**Kick-off: six-axis robot arm with spatula**

Industrial bakeries still lift cut cake and bars onto trays by hand. The work is repetitive and the slabs break. They need a bench-mounted six-axis robot arm that carries a flat spatula, slides it under a slab, lifts it level and tips it off over the tray. We plan 400 a year.

What it must do:
- Payload 7 kg, tool included. Reach 1,200 mm from the waist axis to the wrist centre.
- Slabs up to 170 mm square and 60 mm high.
- Speeds of at least 250°/s on the three main axes, 300°/s on the next two and 600°/s at the tool flange.
- Waist travel of at least 200° each way. With the spatula on, the wrist must bend at least 100° each way.
- Repeatability ±0.1 mm.
- The arm works between tray racks 250 mm apart, so everything above its turret must pass that gap.
- Mass below 55 kg with the tool.

What it must fit:
- Four M8 or M10 bolts on a 165 mm square in the customers' benches.
- A tool flange to ISO 9409-1-31.5-4-M5.
- Our separate controller: 200 V three-phase servo power, one drive per axis, 2,150 W of motors in all.

Conditions:
- Indoors behind a guard, two shifts a day, among crumbs, sugar and cream, wiped down daily with damp cloths. Nothing may hang outside the arm to collect dirt. Lubricants and food-contact surfaces must suit food.
- On a power cut the loaded arm must stay where it is. If control fails at full speed and load, the three main axes must still be stopped at the ends of their travel.
- Fitters must be able to take the wrist off without cutting a lead.

We have a machine shop and assembly hall, and regular suppliers for sheet metal, plastics and rubber, forgings, castings of all kinds, gears, printed parts, heat treatment, electronics and catalogue drives.

# The design

**What a slab at full stretch asks**

The worst case is the arm level and stretched, with 7 kg at the middle of the blade. With estimated link masses and centres, the shoulder must hold (10.7 × 0.33 + 5.5 × 0.70 + 3.8 × 1.04 + 1.9 × 1.18 + 7 × 1.32) × 9.81 = 224, say 225 N m. The elbow holds about 82 N m. About the waist the same arm has roughly 25 kg m².

**Decisions**

1. **Long upper arm, shorter forearm.** The shoulder axis stands 390 mm up and 48 mm ahead of the waist. The upper arm is 600 mm; the forearm is 550 mm with a 45 mm offset. Reach is 48 + 600 + √(550² + 45²) = 1,200 mm. Splitting it 500 and 650 would add (3.8 + 1.9 + 7) × 0.1 × 9.81 = 12 N m at the elbow, leaving only 5 of that drive's 99 N m.

2. **Strain wave reducers on every axis.** A planetary gearhead with 3' of backlash moves the wrist 1,200 × 0.00087 = 1 mm, ten times the allowance. Strain wave units have practically no backlash, and their crossed roller bearings carry the joints.

3. **Belts fold the motors into the 250 mm gap.** The shoulder motor is 160 mm long. In line with its reducer, outside the hub flange, it would end 69 + 160 = 229 mm from the middle; the racks allow 125. A belt puts it 150 mm below and behind the joint, lying across the shoulder. The elbow motor lies across the upper arm in the same way. Over their covers both joints stay within 223 mm.

4. **Each drive against its load.** Rated torque is motor torque × ratio × 0.78, or the reducer's limit if lower.

| Axis | Motor, total ratio | Needs | Rated / peak |
|---|---|---|---|
| Waist | 750 W, 120 | 314 N m to reach full speed in 0.4 s | 224 / 433 |
| Shoulder | 750 W, 126.7 | 225 N m holding | 236 / 398 |
| Elbow | 400 W, 100 | 82 N m holding | 99 / 178 |
| Roll | 100 W, 100 | about 12 N m | 25 / 44 |
| Pitch | 100 W, 83.3 | about 12 N m | 18 / 23 |
| Flange | 50 W, 50 | 7 × 9.81 × 0.043 = 3 N m | 6.2 / 18 |

   The shoulder reducer is a flat cup unit, 126 mm across, which fits inside the arm's barrel; the waist's 142 mm unit would not. Its input turns at 321 / 6 × 100 = 5,350 rpm. Grease allows 4,000, so it runs in food-grade oil. At the waist, ten M5 hub screws at about 8 kN hold 10 × 8,000 × 0.15 × 0.05 = 600 N m by friction, above the 433 N m peak.

5. **Two cheeks at shoulder and elbow.** The reducer sits on one side and a ball bearing on a hollow trunnion on the other, so the link is held at both sides and the leads pass through the middle. The trunnion's shoulder stays 0.5 mm clear of its bearing, so only the reducer's bearing sets the link sideways.

6. **Wrist motors in the fork.** Back at the elbow, they would need two more nested shafts through the roll joint. In the fork they add only (0.6 × 0.38 + 0.48 × 0.44) × 9.81 = 4 N m at the elbow. Axis 6 is driven through mitre gears in a greased, sealed room. Its motor must also follow axis 5, because its belt passes that axis.

7. **Cast aluminium links.** A block for the upper arm, 725 × 174 × 138 mm without its stop lugs, weighs 47 kg; the finished link with its drive parts weighs about 11. At 400 a year, sand casting in A356 suits these cored shapes better than permanent dies. Main walls are about 4.5 to 6 mm.

8. **A waist stop that allows more than a turn.** A fixed stop cannot give 400° of travel. A striker under the turret meets the dog of a loose ring, and carries it on to one of two polyurethane buffers at ±243°. The blow is ½ × 25 × 5.03² ≈ 316 J. The shoulder has two U-shaped buffers on cast blocks. The elbow has one buffer in a recess for the stretched end and a small pad for the folded end.

9. **All leads inside.** An outside cable pack would collect cream and catch on racks. Eleven leads rise through the waist reducer; nine pass the shoulder's trunnion, seven the elbow's and four the roll reducer. Loops of torsion cable give about 0.81 m of free length at the waist and 0.59 m at the roll axis: 240 / 0.81 = 296° and 200 / 0.59 = 339° a metre, against the cable's 360°. Four leads go on to the wrist and part at 9 mm plugs, which pass the 14 mm liner.

10. **A blade hung below the flange.** The blade is 194 mm square, 3 mm thick, in stainless 304. Its underside hangs 80 mm below the flange, leaving 67 mm between its top and the bracket's screw heads. With 55 N at its middle, 113 mm from the wall, the 144 × 3 mm bend sees 55 × 113 / 216 = 29 MPa.

**Making it**

- *Castings:* 1.2° draft and 2 mm of stock on machined faces. The foundry sets chills at heavy places.
- *Covers and elbow cap:* PBT-GF30, injection moulded in open-and-shut moulds, so no undercuts. Feet set the squeeze of the sponge gaskets.
- *Motor plates, panel, lid, harness plates:* laser-cut aluminium. Slots in the motor plates tension the belts.
- *Spatula and bracket:* laser-cut and bent stainless; the blade's edge is ground.
- *Trunnions, hub flange, sleeve:* turned 7075, with related seats finished in one holding where possible.
- *Shafts:* C45, with hardened and ground seal tracks.
- *Stop ring and striker:* 42CrMo4, hardened.
- *Bought:* motors with brakes and absolute encoders, reducers, belts, bearings, seals, mitre gears, sockets and plugs.

**Assembly and service**

1. Build each motor with its plate and pulley on the bench.
2. Fit the waist reducer, striker and pulley to the shoulder. Lay the stop ring and buffers on the base, set the shoulder on, bolt it from below and bring in the motor with its belt.
3. Fit the shoulder buffers. Lower the arm, with its reducer, between the cheeks. Slide in the hub flange and input shaft, then close the far side with the trunnion. Fit motor and belt; fill with oil.
4. Fit the elbow, its reducer, trunnion and drive.
5. Build the forearm with fork and roll reducer, screw it to the elbow and add its motor.
6. Slide the wrist into the fork; add the pitch drive, gear cartridge and flange drive.
7. Thread the leads from the base upward, close the clips, fit the rear box, set the zeros and close the covers.
8. Fit the spatula.

To remove the wrist with its fork, part the four plugs under the lid, pull out the bush that grips the leads, draw them back through the roll reducer, take out the roll motor with its belt and unscrew the forearm at the elbow.

**Check against the brief**

- *Payload 7 kg:* not shown yet; on estimated masses the shoulder holds 225 of 236 N m, under 5% in hand. Before release the links must be weighed and the sum redone; if it fails, the arm must get lighter or the shoulder motor stronger. Long stretched holds need a warm test.
- *Reach:* met, 1,200 mm.
- *Slab size:* met; 194 mm blade, 67 mm clear height.
- *Speeds:* met as top speeds; 288, 321, 360, 337, 450 and 720°/s. Lifting 7 kg at full stretch at 321°/s would take 225 × 5.6 / 0.78 = 1,615 W, more than the motor's 750 W, so that case is to be tested. Even 250°/s would take 225 × 4.36 / 0.78 = 1,258 W, so the controller must slow full loads at full stretch to what the motor's short-time torque curve allows, which has to be worked out and lengthens those moves. Will the buyer accept less than 250°/s there? The same goes for the elbow, which at 250°/s would take 82 × 4.36 / 0.78 = 458 W from a 400 W motor. At 288°/s the waist reducer runs exactly at its 4,800 rpm limit.
- *Waist travel:* met, ±240°.
- *Wrist bend with spatula:* met, ±110°. The controller must keep this limit, because the blade's wall meets the fork just beyond it.
- *Repeatability:* to be tested.
- *250 mm gap:* met by the arm, at most 223 mm. The blade sits 31 mm to one side, so arm and blade together take 111 + 128 = 239 mm, and pass only with the blade square to the arm and the arm 3 to 13 mm off the middle of the gap.
- *Mass:* met; the first estimate was 42.6 kg, and the links add up to about 46 kg.
- *Bench bolts, tool flange, 200 V and 2,150 W:* met; 11 mm holes on a 165 mm square, four M5 threads on 31.5 mm, and 200 V motors of 2 × 750 + 400 + 2 × 100 + 50 = 2,150 W.
- *Power cut:* met on estimated masses; the shoulder brake holds 3.2 × 126.7 = 405 N m and the elbow's 150 N m, against 225 and 82. The roll, pitch and flange brakes hold 35, 29 and 17.5 N m against 12, 12 and 3.
- *End stops:* missed on all three main axes; forces are hand estimates. The waist buffer takes about ½ × 19 × 41 = 390 J against 316, the elbow's at the stretched end ½ × 10 × 24 = 120 J against about 100. At every stop the drive's push and spinning parts come on top. Rated torque alone adds 224 × 41 / 92 = 100 J at the waist and 99 × 24 / 66.5 = 36 J at the elbow, more than these two buffers have in hand. Before release the whole blows must be worked out and the buffers enlarged to suit, which may cost some degrees of travel, and they must stand those blows in a test. About the shoulder the stretched, loaded arm has roughly 22.8 kg m², so a full-speed blow brings ½ × 22.8 × 5.6² = 358 J. The two shoulder buffers give 9 mm at 20 kN each and take at most about ½ × 2 × 20 × 9 = 180 J; then they bottom, and the cast blocks and lugs, which could break, stop the arm. Before release these buffers need legs that give at least 18 mm at that force, so 30 mm thick or more instead of the 15 mm that the model still has. Their shape has to be worked out, they cost about 10° of shoulder travel or more at each end, and they must stand that blow in a test. At the folded end of the elbow a full-speed blow bottoms the pad and the cast tab stops the forearm. The tab could break, so before release a buffer that takes the whole blow must replace the small pad that the model still has, on a tab and motor housing made strong enough for its force (the model still lacks this strengthening too), and all must stand that blow in a test; the buffer must fit there, so its size has to be worked out, and it may cost some degrees of folding. After any such blow, buffers are renewed, and the reducer and trunnion bearing are checked.
- *Food and cleaning:* food-grade lubricants in the reducers and gear room and a stainless blade are met; the ball bearings' grease isn't specified yet and must be ordered food-grade. Sealing against damp is to be tested.
- *Nothing outside:* met between base and tool.
- *Two shifts:* cable life is to be tested; the roll loop has only 6% in hand. The lives of reducers, belts and bearings aren't shown; they have to be worked out from the working cycle.
- *Wrist off without cutting:* met.
- *400 a year:* suits the chosen processes; not costed. A few cover bosses have no chill, so the first castings are sectioned or X-rayed.

design.py (build123d, millimetres) builds the pieces and their assembly, and ends with product, the parts list, where each made piece names the folder of its shop programs. Part 1 of 5:

FILE: design.py
"""Six-axis arm, 1,200 mm reach and 7 kg payload, with a cake spatula."""
import math
from collections import namedtuple
from functools import cache

from build123d import *


# Every link is drawn with X forward or along it, Y across and Z up. The belts of axes 2, 3 and 5 run on +Y; the harness and belt 6 on -Y.
PX, NX, PY, NY, PZ, NZ = (1, 0, 0), (-1, 0, 0), (0, 1, 0), (0, -1, 0), (0, 0, 1), (0, 0, -1)
CUT = Mode.SUBTRACT


def polar(radius, angle, centre=(0, 0)):
    return (centre[0] + radius * math.cos(math.radians(angle)), centre[1] + radius * math.sin(math.radians(angle)))


def bolt_circle(d, count, centre=(0, 0)):
    return [polar(d / 2, (k + 0.5) * 360 / count, centre) for k in range(count)]


def four(u, v, centre=(0, 0)):
    return [(centre[0] + a * u, centre[1] + b * v) for a, b in ((1, 1), (-1, 1), (-1, -1), (1, -1))]


def box_of(u0, u1, v0, v1, r=0):
    """The corner circles (u, v, radius) of a rounded rectangle."""
    return [(u1 - r, v1 - r, r), (u0 + r, v1 - r, r), (u0 + r, v0 + r, r), (u1 - r, v0 + r, r)]


def on_x(spots, x):
    return [(x, y, z) for y, z in spots]


def on_y(spots, y):
    return [(x, y, z) for x, z in spots]


def on_z(spots, z):
    return [(x, y, z) for x, y in spots]


# ---- Axes
SHOULDER_AT = (48, 390)
UPPER_ARM, ELBOW_RISE, FOREARM, HAND = 600, 45, 550, 85
POSE = {"waist": 27, "shoulder": 33.7, "elbow": 81.3, "roll": 0, "pitch": 65, "flange": 27}
RANGE = {"waist": (-240, 240), "shoulder": (-110, 130), "elbow": (0, 162), "roll": (-200, 200), "pitch": (-120, 120), "flange": (-360, 360)}

# ---- Shop sizes
DRAFT, STOCK, LEAD_IN = 1.2, 2, 0.5
SLIP = 0.04  # play of an h7 pilot
SEAT_GRIP, DOWEL_GRIP = 0.02, 0.02  # of an N7 bearing seat, and of the undersize reamed hole that holds an m6 dowel
LIGHT_GRIP = 0.01  # of a k5 journal, and of a small bearing's seat
PITCH = {3: 0.5, 4: 0.7, 5: 0.8, 6: 1.0, 8: 1.25}
CLEARANCE = {3: 3.4, 4: 4.5, 5: 5.5, 6: 6.6, 8: 9}
CAP_HEAD = {3: (5.5, 2.5), 4: (7, 3), 5: (8.5, 4), 6: (10, 5), 8: (13, 6)}  # head and key
WASHER = {4: (4.3, 9, 0.8), 5: (5.3, 10, 1), 6: (6.4, 12, 1.6)}  # ISO 7089, 300 HV
RUN_OUT, DRILL_POINT = 3, 140  # pitches drilled below a thread; degrees
GASKET, GASKET_SEATED, GASKET_WIDTH = 3, 2, 6  # closed-cell sponge, squeezed by a third against a solid stop

# ---- AC servo motors with 24 V brake and absolute encoder; frames 40 and 80 are ordered with short shafts
# holds: the brake's torque, 1.5 times what weight and payload ask of it or more
Motor = namedtuple("Motor", "watts torque holds frame pilot circle screw flange shaft nose stator brake encoder cap socket grams")
MOTOR_750 = Motor(750, 2.39, 2.5, 80, 70, 90, 6, 10, 19, 23, 72, 26, 24, 56, 40, 2900)
MOTOR_750_SLIM = Motor(750, 2.39, 3.2, 60, 50, 70, 5, 6, 14, 30, 100, 38, 22, 42, 30, 2500)
MOTOR_400 = Motor(400, 1.27, 1.5, 60, 50, 70, 5, 6, 14, 30, 70, 28, 22, 42, 30, 1600)
MOTOR_100 = Motor(100, 0.32, 0.35, 40, 30, 46, 4, 6, 8, 18, 50, 23, 19, 30, 28, 600)
MOTOR_50 = Motor(50, 0.16, 0.35, 40, 30, 46, 4, 6, 8, 18, 36, 23, 19, 30, 28, 480)
SOCKET_WIDTH, EFFICIENCY = 14, 0.78
SPEED = {"waist": 288, "shoulder": 321, "elbow": 360, "roll": 337, "pitch": 450, "flange": 720}  # degrees a second, with the motors at 5,600 to 6,800 rpm

# ---- Strain wave units: a bolted outer ring, a tapped hub on crossed rollers, and the input shaft
# shaft: steps of (diameter, length), through the hub if "front", else through the back of the ring; grams: ring, hub and wave generator
Reducer = namedtuple("Reducer", "size ratio d ring hub proud ring_circle ring_count ring_screw hub_circle hub_count hub_screw thread pin shaft front bore grams")
REDUCER = {
    "waist": Reducer("32 hollow", 100, 142, 27, 112, 12, 132, 12, 5, 100, 12, 5, 10, 4, ((40, 27),), True, 32, (1400, 1050, 900)),
    "shoulder": Reducer("40 flat cup", 100, 126, 50, 100, 2, 116, 12, 5, 76, 12, 6, 15, 4, (), True, 32, (1750, 1450, 340)),
    "elbow": Reducer("25 cup", 80, 98, 17, 76, 17, 89, 12, 4, 50, 8, 5, 10, 4, ((18, 7), (14, 16)), False, 0, (450, 780, 160)),
    "roll": Reducer("17 hollow", 50, 80, 17, 62, 10, 73, 8, 3, 54, 8, 3, 9, 3, ((28, 15), (25, 18)), True, 19, (290, 240, 180)),
    "pitch": Reducer("17 flat", 50, 80, 11, 62, 5, 73, 8, 3, 54, 8, 3, 6.5, 3, ((24, 0),), True, 0, (210, 155, 120)),
    "flange": Reducer("14", 50, 70, 15, 54, 8, 63, 8, 3, 47, 8, 3, 6.5, 3, ((12, 30), (6, 12)), False, 0, (190, 190, 95)),
}
# Mean and peak N m, and the input's highest rpm. Size 40 bears 4,000 rpm on grease, so it runs in H1 oil; the others are filled with H1 grease.
REDUCER_LIMIT = {"waist": (281, 433, 4800), "shoulder": (260, 398, 5600), "elbow": (113, 178, 5600), "roll": (34, 44, 7300), "pitch": (18, 23, 7300), "flange": (6.9, 18, 8500)}
# A diamond dowel clocks a hub without fighting its pilot or its round dowel: the head bears on two lands, and gives along the hub's radius
DIAMOND_HEAD = {"waist": 5.5, "shoulder": 4.5, "elbow": 5.5, "roll": 4.5, "pitch": 5.5, "flange": 4.5}  # its length, 0.5 more than enters the hub
DIAMOND_PLAY, DIAMOND_LAND, DIAMOND_WIDTH = 0.04, 0.25, 0.8  # the head's play in the hub; a land's width and the head's, as shares of the diameter
PLUG = (5, 4)  # a set screw that shuts a way for grease or a setting pin

# ---- Reducer 2 is 126 x 52 and comes without an input shaft. Its ring lies in the upper arm's barrel, and the hub flange holds its hub to the cheek
# The input shaft passes through the hub and runs in a bearing at each end: beside the pulley, and in the barrel's wall. Levels are along Y.
CUP_GEAR, CUP_WALL, CUP_BOTTOM, CUP_ROLLERS, GENERATOR_HUB = (101.6, 2, 17), 0.6, 30, 39, (26, 23)  # pitch diameter, and levels from the ring's back
HUB_FACE, HUB_FLANGE_TOP, HUB_SPIGOT, HUB_BOSS, HUB_WAY = 49, 69, 3, (46, 86), 23
PULLEY_BEARING, PULLEY_BEARING_AT, END_BEARING, END_BOSS, END_PLAY = ("6003", 17, 35, 10), 72, ("6902", 15, 28, 7), (40, 14), 0.2
CIRCLIP = (30.5, 37, 1.5, 1.6)  # DIN 472 for a 35 bore: inside, its groove's diameter, thickness, and the groove's width
OIL_SEAL, OIL_SEAL_AT, OIL_PLUGS, OIL_PLUG_THREAD, OIL_WAY, SEALING_RING = (20, 30, 7), 63, [(0, 44), (0, -44)], 8, 4, (5.2, 9, 1)  # the plugs are the drain and the filler
SEAL_GRIP = 0.2  # of a shaft seal's rubber jacket

# ---- Timing belts and pulleys
# The HTD groove: the radius and depth of its bottom, the angle of its flanks and the radius of its tips
Belt = namedtuple("Belt", "pitch width thick bottom depth flank tip line face flange rim screw")
BELT_5M = Belt(5, 12, 1.7, 1.6, 2.15, 6, 0.5, 0.57, 16, 1.5, 2.5, 4)
BELT_3M = Belt(3, 6, 1.2, 0.95, 1.25, 9, 0.3, 0.38, 8.5, 1, 1.8, 3)
Pulley = namedtuple("Pulley", "belt teeth bore")
PULLEY = {
    "Waist pulley": Pulley(BELT_5M, 36, 40), "Waist motor pulley": Pulley(BELT_5M, 30, 19),
    "Shoulder pulley": Pulley(BELT_5M, 38, 14), "Pulley 30": Pulley(BELT_5M, 30, 14), "Elbow motor pulley": Pulley(BELT_5M, 24, 14),
    "Roll pulley": Pulley(BELT_3M, 48, 30), "Pitch pulley": Pulley(BELT_3M, 40, 0), "Small pulley": Pulley(BELT_3M, 24, 8),
}
# Every pulley and gear but the pitch pulley, which is screwed on, is driven by a key; its set screw only keeps it from sliding along the shaft.
KEY = {6: (2, 0.8), 8: (2, 0.8), 14: (5, 2), 15: (5, 2), 19: (6, 2.5), 25: (4, 1.5), 30: (3, 1.2), 40: (6, 2)}  # DIN 6885, small on the hollow shafts: width, and height above the shaft
KEY_LENGTH, KEY_GRIP = {2: 6, 3: 6, 5: 14}, 0.02  # by width; the loose keys in the shafts are of oversize key steel: tight in the shaft, sliding in the hub
FLAT, KEY_PLAY, SET_SCREW, SHAFT_PLAY = 0.5, 0.3, 5, 0.02
PITCH_HUB, PITCH_HUB_SUNK, PITCH_HUB_SCREWS, COUNTERBORE = 20, 1.5, bolt_circle(12, 3), (6, 3.2)
INPUT_BEARING, TAIL_BEARING, TAIL_BOSS = ("6704", PITCH_HUB, 27, 4), (8, 16, 5), (22, 4)  # they take the pull of belt 5, one on each side of the wave generator

# ---- Motor plates: the outline, and slots along the belt
Plate = namedtuple("Plate", "motor thick clock outline slots screw")
PLATE = {
    "Waist motor plate": Plate(MOTOR_750, 6, 0, [(34, 34, 6), (4, 45, 7), (-22, 45, 7), (-35, 34, 6), (-35, -34, 6), (-22, -45, 7), (4, -45, 7), (34, -34, 6)], [(3, 46), (-21, 46), (-21, -46), (3, -46)], 5),
    "Arm motor plate": Plate(MOTOR_400, 6, 37, [(0, 0, 44)], [polar(38, 37 + 90 * k) for k in range(4)], 4),
    "Roll motor plate": Plate(MOTOR_100, 4, 0, box_of(-21, 21, -32.5, 32.5, 4), [(-11.5, 27), (11.5, -27)], 4),
    "Wrist motor plate": Plate(MOTOR_100, 4, 0, [(28, 0, 8), (16, 16, 5), (-16, 16, 5), (-28, 0, 8), (-16, -16, 5), (16, -16, 5)], [(28.5, 0), (-28.5, 0)], 4),
}
SLOT_TRAVEL, PILOT_HEIGHT = 3, 2.5

# ---- Base
FOOT, FOOT_THICK, FOOT_CORNER, FOOT_HOLES, FOOT_HOLE, FOOT_SEAT = 200, 13, 10, 165, 11, 12
DATUM, FRONT_PAD, SIDE_PAD = 102, 62, 84
FOOT_RELIEF, FOOT_RELIEF_AT, FOOT_RELIEF_DEPTH = 20, 55, 2.5  # under both sides, between the datum and the corners
DRUM = [(100, FOOT_THICK + 5), (106, 163), (106, 187)]  # radius and height
DRUM_WALL, DRUM_RIB = 6, 7
NECK_BACK, NECK_HALF, NECK_TOP, NECK_BOSSES = -113, 61, 176, [box_of(-106, -90, z - 9, z + 9, 5) for z in (42, 160)]
DECK_UNDER, DECK_TOP, DECK_SEAT, DECK_BORE, DECK_SPOT, DECK_BOSS = 152, 163, 161, 68, 154, 5  # the boss is faced, 2 under the striker
BOTTOM_OPENING = [(0, 0, 79), (-99, 37, 8), (-99, -37, 8)]
BOTTOM_RECESS, BOTTOM_DEPTH, BOTTOM_SHEET = [(0, 0, 93), (-103, 48, 8), (-103, -48, 8)], 4.5, 2
BOTTOM_SCREWS = [polar(85.5, a) for a in (35, 100, -100, -35)] + [(-88, 55), (-88, -55)]
BOX_SCREWS = [(y, z) for y in (51, -51) for z in (28, 160)]
BOX_SCREW_BOSS = (16, 18)  # diameter and length; the lower two run down into the foot, which feeds them as they freeze
EARTH_POST, POST, POST_LEVEL = (-28, 62), 13, 112  # posts hang from the deck for the earth screw and the harness plate

# ---- The harness is of torsion cable, good for 360 degrees a metre. It is gripped on both sides of each joint and is free between
# A harness plate spans two posts. Its split grommet only guides the leads; a P-clip under one of its screws grips them ahead of their loop.
Holder = namedtuple("Holder", "span bundle hole rim")
HOLDER, HOLDER_THICK, HOLDER_END, GROMMET_LIP = {"Base": Holder(66, 23, 28, 21), "Elbow": Holder(32, 12, 16, 13)}, 2, 6, 3
ELBOW_POST_LEVEL = 48
# The split bush grips the four wrist leads. It is wrapped round them after threading, and is pushed in and drawn by its collar through a window under the fork's far cover.
LINER_BUSH, BUSH_COLLAR, BUSH_WINDOW = (10, 12), (20, 3), box_of(337, 366, -17, 17, 5)  # bore and length; diameter and thickness
CLIP, CLIP_BAND, CLIP_WIDTH, CLIP_TAB, CLIP_SEAT = {"Base": 16, "shoulder": 16, "elbow": 14, "Elbow": 12}, 1.5, 12, 6.5, 72  # each is a little under its bundle
CLIP_AT, CLIP_POST = {"shoulder": (7.5, 322), "elbow": (460, 15)}, 10  # the post is slim enough to freeze with the cheek's wall
# The leads that pass axis 1, those that go furthest first; and where each lies across the bundle while so many are left
LEADS = [("pitch", 1), ("pitch", -1), ("flange", 1), ("flange", -1), ("roll", 1), ("roll", -1), ("lamp", 0), ("elbow", 1), ("elbow", -1), ("shoulder", 1), ("shoulder", -1)]
LAY = {
    11: [(5.9, -0.6), (-0.5, 6.1), (-0.9, 1.9), (-0.3, -6.2), (3.7, -4.6), (-4, -4.7), (2.5, 0.2), (-5.4, -0.2), (0.2, -2.2), (3.7, 4), (-4.3, 4.5)],
    9: [(4.8, 1.7), (2.1, 4.9), (-2.2, 4.6), (0.8, -5.3), (4.2, -2.8), (-3.1, -4.3), (1.3, 1.8), (-4.6, 0.2), (0.2, -1.3)],
    7: [(3.7, 1.8), (0.3, 4.4), (-3.4, 2.3), (-0.8, -4.3), (3.1, -2.7), (-4, -1.9), (-0.2, 0.2)],
    4: [(2.9, 0), (0, 3.1), (-2.9, 0), (0, -3.1)],
}
# Loops take the twist: 240 degrees on 0.8 m at axis 1, 200 degrees on 0.6 m at axis 4
BASE_LOOP = [(66, -51.5, 100.5), (82, 20, 74), (35, 74, 54), (-8, 50, 34), (0, 5, 26), (35, -52, 26), (78, -15, 32), (52, 30, 44), (0, 0, 58)]
ELBOW_LOOP = [(-20, -19.5, 72), (-86, -22, 72), (-86, 22, 20), (-20, 0, ELBOW_RISE)]
# The leads of motors 2 and 3 stay in the bundle through the clip on their motor's own link, and turn back behind it
CLIP_TURN = 26
RECESS_RISE = 8  # from its clip to axis 3 the bundle leans outward, clear of the wall round the elbow buffer's recess
# Every lead from the connector panel lies in a service loop in the rear box, so that the panel comes 130 away with all plugs mated: the loop's plane, its side and its bottom
SERVICE_LOOP, LOOP_RISE = {1: (-123, 30, 44), -1: (-136, 52, 36)}, 42  # the power leads rise so far above their way into the base
# The leads of motors 5 and 6 end under the lid, in plugs slim enough to pass the roll liner
WRIST_PLUG, WRIST_PLUG_LEVEL, WRIST_PLUG_ROW, PLUG_HOLDER = (9, 28), 33, dict(zip(LEADS, (-5, -15, 15, 5))), (10, 41)

# ---- End stops. Those of axes 1 and 2 and the back stop of axis 3 take the stretched, loaded arm at full speed, 300, 340 and 95 J; their buffers are renewed after such a blow
STOP = {"waist": 243, "shoulder": (-111, 131), "elbow": (-3, 165)}  # where the buffers are met
BUFFER_GRIP = 0.3
# Axis 1 makes more than a turn: the turret's striker meets the dog of a loose ring on the deck, and carries it on to a buffer
RING_JOURNAL, RING_PLAY, RING_RIM, RING_THICK, RING_TRACK = 126, 0.6, (74, 82), 6, 199  # the rim is widest under the dog
DOG, DOG_HALF, DOG_HIGH = (74.5, 98), 10, 25  # radii, half its angle, and its height
STRIKER, STRIKER_THICK, STRIKER_SINK, TOOTH, TOOTH_HALF, TOOTH_HIGH = (58.5, 73), 5, 11.2, (73.5, 82), 10, 12
RING_SWING = STOP["waist"] - 180 + DOG_HALF + TOOTH_HALF
# Each buffer lies along the drum's wall against a lug that is cast in the corner of deck and wall; it gives 41 mm, at 19 kN. A pin keeps it in place
WAIST_BUFFER, WAIST_BUFFER_ARC, TRACK_CORNER, BUFFER_PIN, BUFFER_PIN_ARC = (84, 99.3), 45, 5, (5, 28), 5  # radii and angle; the pin's angle from the lug
DECK_LUG, DECK_LUG_ARC = 180 - RING_SWING - DOG_HALF - WAIST_BUFFER_ARC, 18  # the angle of its face from the front
BUFFER_PINS = [polar(sum(WAIST_BUFFER) / 2, side * (DECK_LUG + BUFFER_PIN_ARC)) for side in (1, -1)]
# Axis 2: under the barrel a block is cast on each cheek and on the saddle, and a U-shaped buffer straddles it. The two give 9 mm, at 20 kN each
STOP_BLOCK, STOP_BLOCK_HALF, STOP_BLOCK_END = (81, 112), 10, 28  # from and to along its radius; half its thickness; its free end in Y
SHOULDER_BUFFER, SHOULDER_BUFFER_HALF, SHOULDER_BUFFER_LEG, SHOULDER_BUFFER_WEB, BLOCK_SCREW = (81, 99), 25, 25, 5, 5
STOP_BLOCK_ANGLE, ROOT_LUG_ANGLE = 270 - sum(STOP["shoulder"]) / 2, 180 - (STOP["shoulder"][1] - STOP["shoulder"][0]) / 2
BLOCK_SCREW_AT = polar(sum(SHOULDER_BUFFER) / 2, STOP_BLOCK_ANGLE, SHOULDER_AT)
# Axis 3: a lug cast on the elbow housing swings into a cored recess in the back of the far cheek. A buffer is bonded in it, against its end; it gives 24 mm, at 10 kN
ELBOW_BUFFER, ELBOW_BUFFER_THICK, ELBOW_BUFFER_ARC = (59, 74), 15, 40  # radii, thickness and angle
RECESS_MOUTH, RECESS_END, RECESS_FLOOR, RECESS_PLAY = 90, 183, 69, 4  # angles from the upper arm's length; its floor in Y; room round the lug and for the buffer to swell

# ---- Zero marks. At an axis's zero a 3 mm blade drops into two notches, or a 4 mm pin through the far cheek into the barrel
NOTCH, ZERO_PIN, ZERO_PIN_DEPTH, ZERO_PIN_ANGLE = 3, 4, 3.5, 60

# ---- Rear box
BOX_STEP, BOX_BACK, BOX_HALF, BOX_BOTTOM, BOX_TOP, BOX_WALL, BOX_FLANGE = -143, -177, 75, 11, 210, 4.5, 7
BOX_BOSS, BOX_BOSS_D, BOX_BOSS_TOP = (-133, 60), 15, 179  # low enough for the turret's nose to pass
PANEL, PANEL_THICK = box_of(-74, 74, 13, 180, 5), 3
PANEL_OPENING, PANEL_RECESS = box_of(-58, 58, 20, 170, 6), box_of(-62.5, 62.5, 15.5, 174.5, 10.5)
PANEL_SCREWS = [(y, z) for y in (68, -68) for z in (21, 96, 172)]
# The two sockets differ in size, gender and key. Their flanges lie inside, so that they come away with the harness
Socket = namedtuple("Socket", "at d flange holes contacts male key rating")
SOCKET = {"Power socket": Socket((-32, 50), 38, 48, 38, ((27, 14), (17, 9), (6, 3)), True, 0, "26 pins, 250 V 20 A"),
          "Signal socket": Socket((32, 50), 30, 40, 31, ((19, 13), (12, 8), (4, 3)), False, 120, "24 female contacts, 60 V 5 A")}
SOCKET_OUT, SOCKET_IN, SOCKET_FLANGE = 36, 10, 4
BOARD, BOARD_CORNER, BOARD_THICK, BOARD_AT, BOARD_HOLES, STANDOFF = (112, 76), 3, 1.6, 124, (51, 33), 12
BOARD_PLUGS, BOARD_PLUG_ROW, BOARD_INLETS, LAMP_PLUG, PLUG_HEIGHT = [-37.5 + 15.5 * k for k in range(6)], 22, [(-17.5, -29), (18, -29)], (-45, -12), 7
CELL_AT, CELL_PEGS, CELL_PEG = (11.5, -4.5), (23.25, -6), 2.65  # an AA holder, Keystone 2460
EARTH_AT, STANDOFF_D, LUG_REACH, LUG_THICK = (0, 30), 4.2, 9, 0.8
TOOTHED_WASHER = (4.3, 8, 0.5)  # each earth point takes one lead, on a toothed washer and bare metal

# ---- Shoulder
TURRET = [(121, 183), (121, 202), (116, 208), (103, 229), (86, 256), (66, 262)]  # radius and height
NOSE, NOSE_TOP, NOSE_PEAK, NOSE_RIB = 139, 204, (106, 233), 8
SKIRT_BORE, FLOOR_TOP, SHOULDER_WALL = 218, 209, 6
BARREL_HALF, GAP_HALF, CHEEK_FACE = 53, 54.5, 87
CAST_GAP, CHEEK_LAND = 55.5, {"shoulder": 65, "elbow": 50}  # beside each barrel a land of this radius is faced to the gap; the rest of the cheek lies back, as cast
CHEEK_BORE = {"shoulder": 100, "elbow": 79}  # the H7 pilot of the hub flange; room for the hub of reducer 3
SHOULDER_BELT, SHOULDER_BELT_ANGLE = 150, 237
SHOULDER_MOTOR_AT = polar(SHOULDER_BELT, SHOULDER_BELT_ANGLE, SHOULDER_AT)
SHOULDER_COVER = [(*SHOULDER_AT, 70), (*SHOULDER_MOTOR_AT, 52), (60, 246, 10), (140, 279, -70)]
SHOULDER_CHEEK = [(*SHOULDER_AT, 70), (*SHOULDER_MOTOR_AT, 52), (-55, 212, 10), (60, 212, 10), (140, 279, -70)]
SHOULDER_SCOOP, SHOULDER_COVER_SCREWS = (205, 178, 206), [(-24, 381), (-56, 318), (25, 235), (62, 250), (68, 308)]
SADDLE = [(-21, 290, 18), (-60.5, 276, 18), (-133, 190, 18), (64, 190, 10), (64, 268, 10), (20, 312, -24)]
CHEEK_BEVEL = 11
HARNESS_WINDOW, HARNESS_WINDOW_R = (19, 263), 19
REDUCER_SEAT, MOTOR_SEAT, TRUNNION_SEAT, PULLEY_LEVEL, MOTOR_WINDOW = 63, 73, 62, 87, 65

# ---- Hollow trunnions opposite reducers 2 and 3, with their sealed ball bearings
Trunnion = namedtuple("Trunnion", "bearing journal outer width pilot flange circle screw bore")
TRUNNION = {"shoulder": Trunnion("6814", 70, 90, 10, 92, 116, 104, 5, 60), "elbow": Trunnion("6810", 50, 65, 7, 67, 88, 78, 4, 42)}
TRUNNION_FLANGE, TRUNNION_SCREWS, BEARING_AT = 5, 6, 52
BEARING_FLOAT = 0.5  # the inner ring stays clear of its shoulder, so that the reducer's bearing alone sets the link sideways

# ---- Upper arm; rows are x, half width, front, back, corner radius and crown
ARM_ROOT, ARM_ROOT_EDGE, ARM_SEAM = [(0, 0, 67), (112, -24, 16), (112, 27, 16)], 14, (104, 109)
ARM_TUBE = [(106, 52.5, -45, 46.5, 20, 3), (170, 52.5, -45, 46, 20, 3), (240, 58, -45, 56, 20, 3), (310, 63, -45, 60, 20, 3), (380, 65, -45, 61, 20, 3)]  # at the root the back stays low, to clear the saddle over motor 2
ARM_BAND, ROOT_BAND = [(0, -46.5), (13, -46), (22, -42), (-22, -42), (-13, -46)], ([(2, -2.5, 66), (98, -30, 16)], 20)  # a low rib runs down the front: its section, and its outline and half width on the root
# Two lugs on the front of the root meet the buffers. Their corners are given along and across the stop block, as they stand when they meet; each is a plain block as large as its buffer's face
ROOT_LUG = [(68, SHOULDER_BUFFER_HALF, 0), (94.5, SHOULDER_BUFFER_HALF + 2, 2), (90, 35, 3), (77, 52, 0), (68, 50, 0)]
# On the back the lug runs right across, and a hollow clears the saddle while the buffers give
BACK_HOLLOW = [(107, 57.5, 18), (149, 52, 18), (200, 72, 18), (92, 74, 18)]
ARM_WALL, ARM_HUB_WALL, ARM_BARREL = 5, 10, 68
ELBOW_BELT, ELBOW_BELT_ANGLE = 222.5, 177
ELBOW_MOTOR_AT = polar(ELBOW_BELT, ELBOW_BELT_ANGLE, (UPPER_ARM, 0))
ARM_COVER = [(UPPER_ARM, 0, 56), (*ELBOW_MOTOR_AT, 52), (520, -141, -100)]
ARM_FLARE, CROTCH, CROTCH_RADIUS, MOTOR_HOUSING = 62, 348, 34, 48
CROTCH_BLEND = (500, -35)  # a bevel runs round the front of the crotch: where it runs out, and its level
FLARE_SCALLOP = [((316, 68, -43), 12), ((351, 84, -40), 4)]  # a teardrop on the front edge of each flare: the centres and radii of its ends
ARM_SCOOP, ARM_COVER_SCREWS = (396, -633, 620), [(537, 49), (436, 53), (436, -32.5), (527, -33.5)]
BUMPER, BUMPER_TAB, BUMPER_MEETS = (20, 8), 13, (212, -7.5)  # the pad on the tab in the crotch, half the tab's width, and where the forearm's underside meets the pad
ZERO_LUG, ZERO_LUG_Y = (*polar(55, -55, (UPPER_ARM, 0)), 7), -66

# ---- Side covers
COVER_WALL, COVER_DEPTH, COVER_LOW, COVER_CROWN, COVER_DRAFT, COVER_EDGE = 2.5, 22, 8, 700, 4, 2
WELL, WELL_POST, WELL_FLOOR, COVER_BOSS = 6.4, 11, 2, 13  # under each screw's well a foot reaches through the gasket

# ---- Elbow housing, forearm tube and neck share one skin
ELBOW_BACK, ELBOW_FRONT, TUBE_FRONT, NECK_FRONT, RIB_END = -57, 89, 235, 302.5, 254
FOREARM_ROWS = [(-62, 51, -50, 90, 20, 2), (-22, 51.5, -52, 91, 20, 2), (40, 50, -45, 89, 17, 2), (ELBOW_FRONT, 48, -38, 87, 13, 2), (125, 47, -30, 86.5, 12, 2), (190, 45.5, 3, 85.5, 10.5, 2), (RIB_END, 45, 5, 85, 10, 2)]
FOREARM_R = 52.5
FOREARM_ROUND = [(43, -52), (50, -12), (FOREARM_R, 66), (FOREARM_R, 238), (50, 306)]  # radius and x
FOREARM_SCOOPS = [(184, FOREARM_R, 62, 3), (212, 51, 72, 3.7)]  # the top falls toward the wrist: x, height above axis 4, radius and slope
ELBOW_BARREL, ELBOW_WALL, ELBOW_HUB_WALL, ELBOW_HUB_BORE, BULKHEAD, BULKHEAD_BORE = 54, 4.5, 7, 32, 10, 58
# The stop lug's corners are given along and across its face; its top falls away toward the roof. Inside, a pad ties it to the bearing's wall
ELBOW_LUG, LUG_FILLET = [(ELBOW_BUFFER[0] + 3, -3, 3), (59, -19, 3), (66, -22, 3), (ELBOW_BUFFER[1] - 3, -3, 3)], 3
LUG_TOP, LUG_SLOPE = (-43, -63, 50), 18  # the middle of its top, and the top's angle
ELBOW_LUG_ANGLE = RECESS_END - ELBOW_BUFFER_ARC + STOP["elbow"][0]
LUG_PAD, LUG_PAD_FACE = [(-34, 8, 6), (-8, 36, 6), (-16, 63, 6), (-56, 63, 6), (-56, 18, 6)], 41  # its outline, and its face in Y
CAP_ROWS = [(0, 0), (11, 0.8), (22, 3), (32, 7), (39, 13), (44, 22)]  # depth and inset
CAP_SCREWS = [(y, z) for y in (44, -44) for z in (56, -27)]
LAMP_AT, LAMP, LAMP_DEPTH = 61, (36, 8), 8
FOREARM_SCREWS, NECK_SCREWS = four(23, 33, (0, ELBOW_RISE)), four(33, 30, (0, ELBOW_RISE))
CARRIER, CARRIER_X, TUBE_BORE, TUBE_FLANGE, NECK_PILOT, NECK_SCREW_SEAT = 70, (85, 95), 64, 16, 76, 250
ROLL_SEAT, ROLL_WALL, NECK_BORE, NECK_RECESS = 322, 8, 38, (82, 299)
ROLL_BELT, ROLL_MOTOR_SEAT, ROLL_PULLEY_LEVEL = 56, 54, 63.5
DRIVE_TUBE, DRIVE_TUBE_X, ROLL_BEARING = (32, 24), (63.5, 279), ("6806", 30, 42, 7)  # the tube floats on the reducer's shaft, 1 short of its step
ROLL_LINER, ROLL_LINER_X = (16, 14), (56, 332)
WAIST_LINER, WAIST_LINER_FLANGE, WAIST_LINER_END = (30, 26), (44, 3), 129

# ---- Wrist fork
FORK_BACK, FORK_FACE, FORK_GAP, FORK_PAD, FORK_NOTCH, FORK_WALL = 303.5, 50, 42, 41, 491, 5
FORK_SIDE = [(FOREARM, 0, 42), (342, 22, 20), (312, 27, 8), (312, -27, 8), (342, -22, 20)]
FORK_COLLAR = [(53, 301), (53, 316), (50, 334), (44, 350)]  # radius and x
FORK_TONGUE = (366, 36, 47)  # end, width and height
FORK_COVER = [(FOREARM, 0, 41), (354, 17, 24), (354, -17, 24)]
FORK_POCKET, FORK_MOTOR_POCKET = [(FOREARM, 0, 32), (354, 17, 18), (354, -17, 18)], [(452, 0, 31), (374, 0, 33.5)]
FORK_COVER_DEPTH, FORK_COVER_LEAN, FORK_COVER_SCREWS = (9, 13), 25, [(410.5, 33), (410.5, -33), (487, 33), (487, -33), (584.5, 0)]
FORK_COVER_PADS = [([(FOREARM - 56, 0, 17), (386, 0, 22)], 2), ([(FOREARM, 0, 30)], 1)]  # a long rib and a disc, with their heights
FORK_WEB, FORK_MOTOR_SEAT, FORK_PULLEY_LEVEL, FORK_WINDOW, FORK_BAY_END = 46, 39, 48.5, (44, 60), 480
PITCH_BELT, FLANGE_BELT = 168, 111
SWEEP, SWEEP_FROM = 46.5, 45
LID, LID_AT, LID_THICK, LID_SEAT, LID_OPENING, LID_HOLES, LID_SINK = 62, 424, 4, 45, 42, 50, 6.8
LID_RECESS = box_of(LID_AT - 25, LID_AT + 25, -25, 25, 10)

# ---- Wrist body and tool flange
WRIST_R, WRIST_FACE, PITCH_SEAT, FLANGE_SEAT = 43, 39, 25, 50
WRIST_RING = [(36, 10), (38.5, 44), (44, 50), (44, 58), (43, 59), (43, 62), (44, 63), (44, 70), (42, 74)]  # radius and x
WINDOW_SIDES, WINDOW_BEVEL, WINDOW_BEVEL_END = (-20, 14), 3, 26
WRIST_END, WRIST_WINDOW = 72, box_of(-64, 38, *WINDOW_SIDES, 12)
WRIST_HUB = [(-10, -10, 33), (46, -10, 6), (46, 11.5, 6), (0, 29.5, -12), (-24, 16, 13)]  # the throat ends on the wall round the mitre gears
GEAR_ROOM, GEAR_ROOM_SIDES, GEAR_WAY, GEAR_BORE = [(-9, -7, 20), (27, -4, 17)], (-17, 14), 24, 26
SLEEVE, SLEEVE_FROM, SLEEVE_BORE, SLEEVE_COLLAR, SLEEVE_CIRCLE = 25, 22, 13.5, 43, 31
SLEEVE_SCREWS, SLEEVE_JACKS = bolt_circle(SLEEVE_CIRCLE, 4), [(side * SLEEVE_CIRCLE / 2, 0) for side in (1, -1)]
# The gear room takes 45 cm3 of H1 grease through one plug, while the other vents it. Half of it stays air, so that warming by 40 K makes only 0.2 bar
GREASE_WAYS, GREASE_DEPTH = [((0, -3, -WRIST_R), NZ), ((-WRIST_R, -3, -3), NX)], 18
PITCH_BEARING, GEAR_BEARING = ("6808", 40, 52, 7), ("688", 8, 16, 5)
GEAR_SEAL, GEAR_SEAT = (10, 18, 4), SLEEVE_FROM + 5  # a lip seal runs on the shaft's hardened and ground collar, ahead of the inner bearing
SLEEVE_RING, SLEEVE_GROOVE = (22, 1.5), (22.6, 33, 35)  # an O-ring seals the pilot, inside the screws and jack threads; its groove's diameter and levels
MESH_SHIM, PULLEY_SHIM = (6, 12, 0.5), (8, 10.5, 0.5)  # chosen at assembly for the gears' backlash and the shaft's end play
MITRE_TEETH, MITRE_MODULE, MITRE_FACE, MITRE_HUB, MITRE_MOUNT, MITRE_BORE = 20, 1, 4, 16, 20, 6
# ISO 9409-1-31.5-4-M5
FLANGE_CIRCLE, FLANGE_PILOT, FLANGE_RECESS, FLANGE_PIN, FLANGE_COLLAR, FLANGE_STEP, FLANGE_LIP = 31.5, 40, 20, 5, 69, 6, 2

# ---- Spatula and its bracket; X is forward from axis 6, Z up from the flange
SHEET, BEND, BRACKET_SHEET, BRACKET_BEND = 3, 3, 5, 6.5
BLADE, BLADE_BEVEL, BLADE_LAND, BLADE_DROP, BLADE_SIDE = 194, 15, 0.5, 80, 31
WALL_X, WALL_HALF, WALL_GAP = -83, 72, 16
WALL_TOP, WALL_NOTCH = 75, (2, 68)  # the notch lies under the bracket's bend
WALL_EDGE = [(WALL_HALF, 27), (39, 59), (39, WALL_TOP), (WALL_NOTCH[0], WALL_TOP), WALL_NOTCH, (-WALL_HALF, WALL_NOTCH[1])]  # across and up
BRACKET_HALF, BRACKET_NOSE, BRACKET_LEG, BRACKET_KNEE = 32, 22, 66, 14
BRACKET_BACK = [(BRACKET_HALF, -BRACKET_KNEE), (-BRACKET_HALF, -BRACKET_KNEE), (-BRACKET_HALF, -BRACKET_LEG), (78, -BRACKET_LEG), (78, -60)]  # it backs most of the wall
BRACKET_STUDS = [(-20, -26), (20, -26), (-20, -56), (58, -56)]
BRACKET_LOCATORS, LOCATOR = BRACKET_STUDS[2:], 4.1  # the two lower holes fit their studs closely and set the blade level
BOSS_SHANK, BOSS_HEAD, BOSS_GRIP = 12, 5, 0.04  # the centring boss enters the flange's 20 H7 recess
BRACKET_PLAN = [(0, 0, BRACKET_NOSE), (-26, BRACKET_HALF - 20, 20), (WALL_X - 10, BRACKET_HALF, 0), (WALL_X - 10, -BRACKET_HALF, 0), (-26, 20 - BRACKET_HALF, 20)]

# ---- Where the links stand
BASE = Rot(0, 0, -90)
SHOULDER = BASE * Rot(0, 0, POSE["waist"])
ARM = SHOULDER * Pos(SHOULDER_AT[0], 0, SHOULDER_AT[1]) * Rot(0, POSE["shoulder"] - 90, 0)
ELBOW = ARM * Pos(UPPER_ARM, 0, 0) * Rot(0, POSE["elbow"], 0)
FORK = ELBOW * Pos(0, 0, ELBOW_RISE) * Rot(POSE["roll"], 0, 0)
WRIST = FORK * Pos(FOREARM, 0, 0) * Rot(0, POSE["pitch"], 0)
FLANGE = WRIST * Rot(POSE["flange"], 0, 0)
TOOL = FLANGE * Pos(HAND, 0, 0) * Rot(0, -90, 0)
LINK = {"base": BASE, "shoulder": SHOULDER, "arm": ARM, "elbow": ELBOW, "fork": FORK, "wrist": WRIST, "tool": FLANGE}


def frame(origin, z, x=None):
    return Location(Plane(origin=origin, z_dir=z, x_dir=x or (PY if abs(z[0]) > 0.9 else PX)))


def heading(angle):
    """A direction in the plane of the arm."""
    x, z = polar(1, angle)
    return (x, 0, z)


# A belt stage: its frame has Z along the driven shaft and X toward the motor.
Stage = namedtuple("Stage", "link frame motor plate centres seat level driven driver")
STAGE = {
    "waist": Stage("base", frame((0, 0, 0), PZ, NX), MOTOR_750, "Waist motor plate", 65, 127, 134, "Waist pulley", "Waist motor pulley"),
    "shoulder": Stage("shoulder", frame(on_y([SHOULDER_AT], 0)[0], PY, heading(SHOULDER_BELT_ANGLE)), MOTOR_750_SLIM, "Arm motor plate", SHOULDER_BELT, MOTOR_SEAT, PULLEY_LEVEL, "Shoulder pulley", "Pulley 30"),
    "elbow": Stage("arm", frame((UPPER_ARM, 0, 0), PY, heading(ELBOW_BELT_ANGLE)), MOTOR_400, "Arm motor plate", ELBOW_BELT, MOTOR_SEAT, PULLEY_LEVEL, "Pulley 30", "Elbow motor pulley"),
    "roll": Stage("elbow", frame((0, 0, ELBOW_RISE), PX, NZ), MOTOR_100, "Roll motor plate", ROLL_BELT, ROLL_MOTOR_SEAT, ROLL_PULLEY_LEVEL, "Roll pulley", "Small pulley"),
    "pitch": Stage("fork", frame((FOREARM, 0, 0), PY, NX), MOTOR_100, "Wrist motor plate", PITCH_BELT, FORK_MOTOR_SEAT, FORK_PULLEY_LEVEL, "Pitch pulley", "Small pulley"),
    "flange": Stage("fork", frame((FOREARM, 0, 0), NY, NX), MOTOR_50, "Wrist motor plate", FLANGE_BELT, FORK_MOTOR_SEAT, FORK_PULLEY_LEVEL, "Small pulley", "Small pulley"),
}

# Faces that the reducers are bolted to
WAIST_SEAT = DECK_SEAT + REDUCER["waist"].proud + REDUCER["waist"].ring
ARM_RING_SEAT, ELBOW_HUB_SEAT = HUB_FACE - REDUCER["shoulder"].proud - REDUCER["shoulder"].ring, REDUCER_SEAT - REDUCER["elbow"].proud
NECK_SEAT = ROLL_SEAT - REDUCER["roll"].ring - REDUCER["roll"].proud
FLANGE_BACK = FLANGE_SEAT + REDUCER["flange"].ring + REDUCER["flange"].proud

# A zero notch: the way that its mouth faces, its depth, and the two ends of its floor
NOTCHES = {
    "base": (PZ, 10, on_z([(110, 0), (105.5, 0)], DRUM[2][1] - 10)), "nose": (NZ, 3, on_z([(NOSE + 4, 0), (106, 0)], TURRET[0][1] + 3)),
    "neck": (PX, 6, on_x([(0, ELBOW_RISE - 55), (0, ELBOW_RISE - 49.5)], NECK_FRONT - 6)), "collar": (NX, 6, on_x([(0, -57), (0, -49.5)], FORK_BACK + 6)),
    "tine": (NY, 11, on_y([(FOREARM, -47), (FOREARM, -41.5)], 11 - FORK_FACE)), "wrist side": (NY, 9, on_y([(0, -44), (0, -37.5)], 9 - WRIST_FACE)),
    "wrist end": (PX, 2, on_x([(0, -48), (0, -32)], WRIST_END - 2)), "flange": (PZ, 1.5, on_z([(-38, 0), (-30, 0)], HAND - FLANGE_STEP - 1.5)),
}


# ======== Sketches and features ========

def runs(circles, grow=0):
    """The straight runs of a line wrapped anticlockwise round circles (u, v, radius); a negative radius is a hollow."""
    out = []
    for (u0, v0, r0), (u1, v1, r1) in zip(circles, circles[1:] + circles[:1]):
        r0, r1 = (r + grow if r else 0 for r in (r0, r1))
        angle = math.degrees(math.atan2(v1 - v0, u1 - u0) - math.acos((r0 - r1) / math.hypot(u1 - u0, v1 - v0)))
        out.append((polar(r0, angle, (u0, v0)), polar(r1, angle, (u1, v1)), angle, (u1, v1, r1)))
    return out


def outline(circles, grow=0):
    """The face inside that line."""
    with BuildSketch() as sketch:
        if len(circles) == 1:
            with Locations(circles[0][:2]):
                Circle(circles[0][2] + grow)
        else:
            path = runs(circles, grow)
            with BuildLine():
                for (start, end, angle, (u, v, r)), (onward, _, turned_to, _) in zip(path, path[1:] + path[:1]):
                    Line(start, end)
                    if r:
                        sweep = (turned_to - angle) % 360 - (360 if r < 0 else 0)
                        ThreePointArc(end, polar(r, angle + sweep / 2, (u, v)), onward)
            make_face()
    return sketch.face()


def slab(circles, y0, y1, grow=0, taper=0, edge=0):
    """An outline in X and Z, drawn out from y0 to y1, its far edge rounded."""
    with BuildPart() as part:
        extrude(Plane.XZ * outline(circles, grow), abs(y1 - y0), taper=taper)
        if edge:
            fillet(part.faces().sort_by(Axis.Y)[0].edges(), edge)
        if y1 > y0:
            mirror(about=Plane.XZ, mode=Mode.REPLACE)
    return part.solid().translate((0, y0, 0))


def drafted(circles, half, edge=0):
    """An outline that holds at Y = +-half and swells by the draft toward the parting."""
    return [slab(circles, 0, side * half, half * math.tan(math.radians(DRAFT)), DRAFT, edge) for side in (1, -1)]


def upright(circles, z0, z1, grow=0):
    return Solid.extrude(Plane.XY.offset(z0) * outline(circles, grow), (0, 0, z1 - z0))


def lengthwise(circles, x0, x1, grow=0):
    return Solid.extrude(Plane.YZ.offset(x0) * outline(circles, grow), (x1 - x0, 0, 0))


def turned(profile, at=Location()):
    """A profile of (radius, height) revolved about the Z of a frame."""
    with BuildPart() as part:
        with BuildSketch(Plane.XZ):
            with BuildLine():
                Polyline(*profile, close=True)
            make_face()
        revolve(axis=Axis.Z)
    return part.solid().moved(at)


def filled(profile):
    return [(0, profile[0][1]), *profile, (0, profile[-1][1])]


def rod(at, way, d, length):
    return Solid.make_cylinder(d / 2, length, Plane(origin=at, z_dir=way))


def teardrop(head, tail):
    """The hull of two balls (centre, radius)."""
    (start, r0), (end, r1) = head, tail
    with BuildPart() as drop:
        with BuildSketch(Plane.XZ):
            add(outline([(0, 0, r0), (0, math.dist(start, end), r1)]))
            split(bisect_by=Plane.YZ)
        revolve(axis=Axis.Z)
    way = Vector(end) - Vector(start)
    return drop.solid().moved(Location(Plane(start, way.cross(Vector(NZ)).cross(way), way)))


def section(x, half, z0, z1, r, crown, wall=0):
    """A rounded section across X with a ridge at the parting."""
    y, low, high = half - r, z0 + crown + r, z1 - crown - r
    return Plane.YZ.offset(x) * outline([(y, high, r - wall), (0, z1 - wall, 0), (-y, high, r - wall), (-y, low, r - wall), (0, z0 + wall, 0), (y, low, r - wall)])


def lofted(rows, wall=0, ruled=False):
    return Solid.make_loft([section(*row, wall).outer_wire() for row in rows], ruled)


def sink(points, way, profile):
    """Cuts a revolved profile in at each point; way points out of the metal."""
    tool = turned(filled(profile))
    add([tool.moved(frame(point, way)) for point in points], mode=CUT)


def drill(points, way, d, depth, above=1):
    sink(points, way, [(d / 2, above), (d / 2, -depth)])

def bore(point, way, d, depth, mouth=0, above=3):
    """A seat whose floor lies at the point, with a lead-in where it leaves the metal."""
    sink([point], way, [(d / 2 + LEAD_IN, depth + above), (d / 2 + LEAD_IN, depth), (d / 2, depth - LEAD_IN), (d / 2, -mouth)])


def tap(points, way, size, depth, through=False):
    core, floor = (size - PITCH[size]) / 2, depth + RUN_OUT * PITCH[size]
    point = [(core, -depth), (core, -floor), (0.01, -floor - core / math.tan(math.radians(DRILL_POINT / 2)))]
    sink(points, way, [(size / 2, 0.5), (size / 2, -depth)] + ([] if through else point))


def face_off(point, way):
    """Takes away all that stands beyond a plane."""
    add(rod(point, way, 1600, 400), mode=CUT)


def zero_notch(name):
    way, depth, (start, end) = NOTCHES[name]
    slot = [(0, 0, NOTCH / 2), (math.dist(start, end), 0, NOTCH / 2)]
    add(upright(slot, 0, depth + STOCK + 1).moved(frame(start, way, Vector(end) - Vector(start))), mode=CUT)


def sector(inner, outer, half, corner=0):
    """A part of a ring, even about +X; its outer corners may be round."""
    with BuildSketch() as sketch:
        with BuildLine():
            CenterArc((0, 0), outer, -half, 2 * half)
            CenterArc((0, 0), inner, -half, 2 * half)
            for side in (half, -half):
                Line(polar(inner, side), polar(outer, side))
        make_face()
        if corner:
            fillet(sketch.vertices().sort_by_distance((0, 0, 0))[-2:], corner)
    return sketch.face()


def ring_spots(axis, centre=(0, 0)):
    return bolt_circle(REDUCER[axis].ring_circle, REDUCER[axis].ring_count, centre)


def hub_spots(axis, centre=(0, 0)):
    return bolt_circle(REDUCER[axis].hub_circle, REDUCER[axis].hub_count, centre)


def pin_spots(axis, centre=(0, 0)):
    """One diamond dowel clocks a piloted hub; the pitch hub slides in sideways and takes a round one too."""
    return [polar(REDUCER[axis].hub_circle / 2, angle, centre) for angle in ((90, 270) if axis == "pitch" else (90,))]


def deck_spots():
    """The two places over the motor's pulley stay empty."""
    return [(x, y) for x, y in hub_spots("waist") if x > -45]


def trunnion_spots(axis, centre=(0, 0)):
    return bolt_circle(TRUNNION[axis].circle, TRUNNION_SCREWS, centre)


def jack_spots(axis):
    """Two threads by which a trunnion is drawn out with its bearing."""
    return [(side * TRUNNION[axis].circle / 2, 0) for side in (1, -1)]


def zero_spot(axis, centre=(0, 0), barrel=False):
    """The setting pin's place in the cheek or in the barrel; the upper arm stands upright at its zero."""
    return [polar(TRUNNION[axis].circle / 2, ZERO_PIN_ANGLE - 90 * (barrel and axis == "shoulder"), centre)]


def along(angle, circles, centre=(0, 0), side=1):
    """Corner circles that are given along a radius and across it, clockwise if side is -1."""
    return [(*polar(v, angle + side * 90, polar(u, angle, centre)), r) for u, v, r in circles][::side]


def base_posts():
    """The harness plate's two posts, and the earth screw's."""
    span = HOLDER["Base"].span
    return on_z([(0, span), (0, -span), EARTH_POST], POST_LEVEL)


def elbow_posts():
    return on_x([(side * HOLDER["Elbow"].span, ELBOW_RISE) for side in (1, -1)], ELBOW_POST_LEVEL)


def clip_point(axis):
    return on_y([CLIP_AT[axis]], -CLIP_SEAT)


def plate_points(axis, rise=0):
    """Where a motor plate's screws meet its link."""
    stage = STAGE[axis]
    return [tuple((stage.frame * Pos(stage.centres + x, y, stage.seat + rise)).position) for x, y in PLATE[stage.plate].slots]


def motor_frame(axis):
    stage = STAGE[axis]
    return stage.frame * Pos(stage.centres, 0, stage.seat) * Rot(0, 0, PLATE[stage.plate].clock)


# ======== Castings: each has a skin, a cored room, and its machining ========

@cache
def base_skin():
    half, slope = FOOT / 2, math.tan(math.radians(DRAFT))
    inner = half - FOOT_CORNER
    plan = [(half + 2, 0, 0), (inner, inner, FOOT_CORNER), (-inner, inner, FOOT_CORNER), (-half - 2, 0, 0), (-inner, -inner, FOOT_CORNER), (inner, -inner, FOOT_CORNER)]
    with BuildPart() as skin:
        add(upright(plan, -10, 30))
        add(drafted(box_of(half - 10, DATUM + 1.5, -8, 28, 1), FRONT_PAD / 2))
        add(slab(box_of(-SIDE_PAD / 2 - 1, SIDE_PAD / 2 + 1, -8, 28, 1), half - 5, DATUM + STOCK, taper=8))
        top, under, wide = FOOT_THICK + half * slope, -STOCK - half * slope, 120
        add(lengthwise([(wide, top - wide * slope, 0), (0, top, 0), (-wide, top - wide * slope, 0), (-wide, under + wide * slope, 0), (0, under, 0), (wide, under + wide * slope, 0)], -wide, wide), mode=Mode.INTERSECT)
        (r0, z0), (r1, z1), (r2, z2) = DRUM
        add(turned(filled([(r0 - 1, 5), (r0 - 1, z0 - 3), (r0, z0), (r1, z1), (r2, z2)])))
        add(turned(filled([(r0 + 8, FOOT_THICK - 2), (r0 - 0.8, z0 + 1)])) & upright(box_of(0.3 - half, half + 1, 0.3 - half, half - 0.3), 0, 30))
        add(drafted([(r0 - 1, z0 - 4, 2), (r1 - 0.5, z1 - 2, 2), (r0 - 4, z1 - 2, 2), (r0 - 8, z0 - 4, 2)], DRUM_RIB / 2))
        add(drafted(box_of(NECK_BACK - STOCK, -60, -1.5, NECK_TOP, 1.5), NECK_HALF))
        add([slab(boss, side * (NECK_HALF - 1), side * (NECK_HALF + 4), taper=10, edge=2) for boss in NECK_BOSSES for side in (1, -1)])
    return skin.part


@cache
def base_room():
    (r0, z0), (r1, _), (r2, z2) = DRUM
    plate = PLATE["Waist motor plate"]
    with BuildPart() as room:
        add(turned(filled([(r0 - DRUM_WALL - 5, FOOT_THICK), (r0 - DRUM_WALL, z0), (r1 - DRUM_WALL - 1, DECK_UNDER - 4), (r1 - DRUM_WALL - 5, DECK_UNDER)])))
        add(lengthwise(box_of(DRUM_WALL - NECK_HALF, NECK_HALF - DRUM_WALL, FOOT_THICK + 1, DECK_UNDER - 1, 5), NECK_BACK - 15, -60))
        add(lengthwise(box_of(-42, 42, DECK_UNDER - 10, NECK_TOP - DRUM_WALL, 5), NECK_BACK - 15, -r2 - 1))
        add(upright(BOTTOM_OPENING, -18, 20))
        add(rod((0, 0, DECK_UNDER - 5), PZ, DECK_BORE, 25))
        boss, top = RING_JOURNAL / 2 + STOCK, DECK_SEAT + DECK_BOSS + STOCK
        add(turned(filled([(REDUCER["waist"].hub / 2 - STOCK, DECK_SEAT + STOCK), (REDUCER["waist"].hub / 2 - STOCK, top), (boss, top), (boss, DECK_TOP), (r2 - DRUM_WALL - 2, DECK_TOP),
                           (r2 - DRUM_WALL, DECK_TOP + 2), (r2 - DRUM_WALL, z2), (r2 + 3, z2), (r2 + 3, z2 + 18)])))
        lug = Solid.extrude(Plane.XY.offset(DECK_SEAT) * sector(WAIST_BUFFER[0] - STOCK, r2 - 2, DECK_LUG_ARC / 2 + 1), (0, 0, DOG_HIGH - 1))
        add([lug.rotate(Axis.Z, side * (DECK_LUG - DECK_LUG_ARC / 2 + 0.5)) for side in (1, -1)], mode=CUT)
        add([rod((x, y, z + plate.thick - STOCK), PZ, 14, DECK_UNDER + 1 - z - plate.thick + STOCK) for x, y, z in plate_points("waist")], mode=CUT)
        (d, long), start = BOX_SCREW_BOSS, NECK_BACK - STOCK - 1
        add([rod(p, PX, d, long) for p in on_x(BOX_SCREWS[1::2], start)], mode=CUT)
        add([lengthwise([(y, z, d / 2), (y, FOOT_THICK, d / 2)], start, start + long) for y, z in BOX_SCREWS[::2]], mode=CUT)
        add([rod((x, y, z - STOCK), PZ, POST, DECK_UNDER + 1 - z + STOCK) for x, y, z in base_posts()], mode=CUT)
    return room.part


def make_base():
    unit, plate = REDUCER["waist"], PLATE["Waist motor plate"]
    with BuildPart() as base:
        add(base_skin())
        add(base_room(), mode=CUT)
        face_off((0, 0, 0), NZ)
        face_off((NECK_BACK, 0, 0), NX)
        add([upright(pad, -1, FOOT_THICK + 4) for pad in (box_of(DATUM, DATUM + 10, -FRONT_PAD, FRONT_PAD), box_of(-SIDE_PAD, SIDE_PAD, DATUM, DATUM + 10))], mode=CUT)
        feet = on_z(four(FOOT_HOLES / 2, FOOT_HOLES / 2), FOOT_SEAT)
        drill(feet, PZ, FOOT_HOLE, FOOT_THICK, above=4)
        add(upright(BOTTOM_RECESS, -1, BOTTOM_DEPTH), mode=CUT)
        add([upright(box_of(x - FOOT_RELIEF / 2, x + FOOT_RELIEF / 2, -FOOT, FOOT), -1, FOOT_RELIEF_DEPTH) for x in (FOOT_RELIEF_AT, -FOOT_RELIEF_AT)], mode=CUT)
        tap(on_z(BOTTOM_SCREWS, BOTTOM_DEPTH), NZ, 4, 5)
        drill([(0, 0, DECK_SEAT + DECK_BOSS)], PZ, RING_JOURNAL + 6, 0, above=4)
        bore((0, 0, DECK_SEAT), PZ, unit.hub, DECK_BOSS)
        drill(on_z(deck_spots(), DECK_SEAT), PZ, CLEARANCE[unit.hub_screw], 10)
        drill(on_z(deck_spots(), DECK_SPOT), NZ, 11, 0, above=3)
        drill(on_z(pin_spots("waist"), DECK_SEAT), PZ, unit.pin - DOWEL_GRIP, 10)
        posts = plate_points("waist", plate.thick)
        drill(posts, NZ, 18, 0, above=4)
        tap(posts, NZ, plate.screw, 11.5)
        tap(on_x(BOX_SCREWS, NECK_BACK), NX, 5, 10)
        drill(base_posts(), NZ, 18, 0, above=4)
        tap(base_posts(), NZ, 4, 11)
        journal, boss, high = RING_JOURNAL / 2, DECK_SEAT + DECK_BOSS, DOG_HIGH + 3
        add(turned([(journal, DECK_SEAT), (WAIST_BUFFER[0], DECK_SEAT), (WAIST_BUFFER[0], DECK_SEAT + high), (journal - 1, DECK_SEAT + high), (journal - 1, boss + 1 - LEAD_IN), (journal, boss - LEAD_IN)]), mode=CUT)
        add(Solid.extrude(Plane.XY.offset(DECK_SEAT) * sector(WAIST_BUFFER[0] - 1, RING_TRACK / 2, 180 - DECK_LUG, TRACK_CORNER), (0, 0, high)).rotate(Axis.Z, 180), mode=CUT)
        drill(on_z(BUFFER_PINS, DECK_SEAT), PZ, BUFFER_PIN[0] - DOWEL_GRIP, DECK_SEAT - DECK_UNDER + 0.5)
        zero_notch("base")
    return base.part


def box_plan(wall=0):
    return [(NECK_BACK + STOCK + 6, NECK_HALF - 3 - wall, 0), (BOX_STEP + wall / 4, BOX_HALF - wall, 0), (BOX_BACK - 8, BOX_HALF - wall, 0),
            (BOX_BACK - 8, wall - BOX_HALF, 0), (BOX_STEP + wall / 4, wall - BOX_HALF, 0), (NECK_BACK + STOCK + 6, wall + 3 - NECK_HALF, 0)]


BOX_SIDE = [(NECK_BACK, NECK_TOP - 2, 2), (BOX_STEP + 2, NECK_TOP + 2, -2), (BOX_STEP - 4, BOX_TOP - 4, 4), (BOX_BACK + 1, BOX_TOP - 3, 3), (BOX_BACK + 1, BOX_BOTTOM + 3, 3), (NECK_BACK, BOX_BOTTOM + 2, 2)]
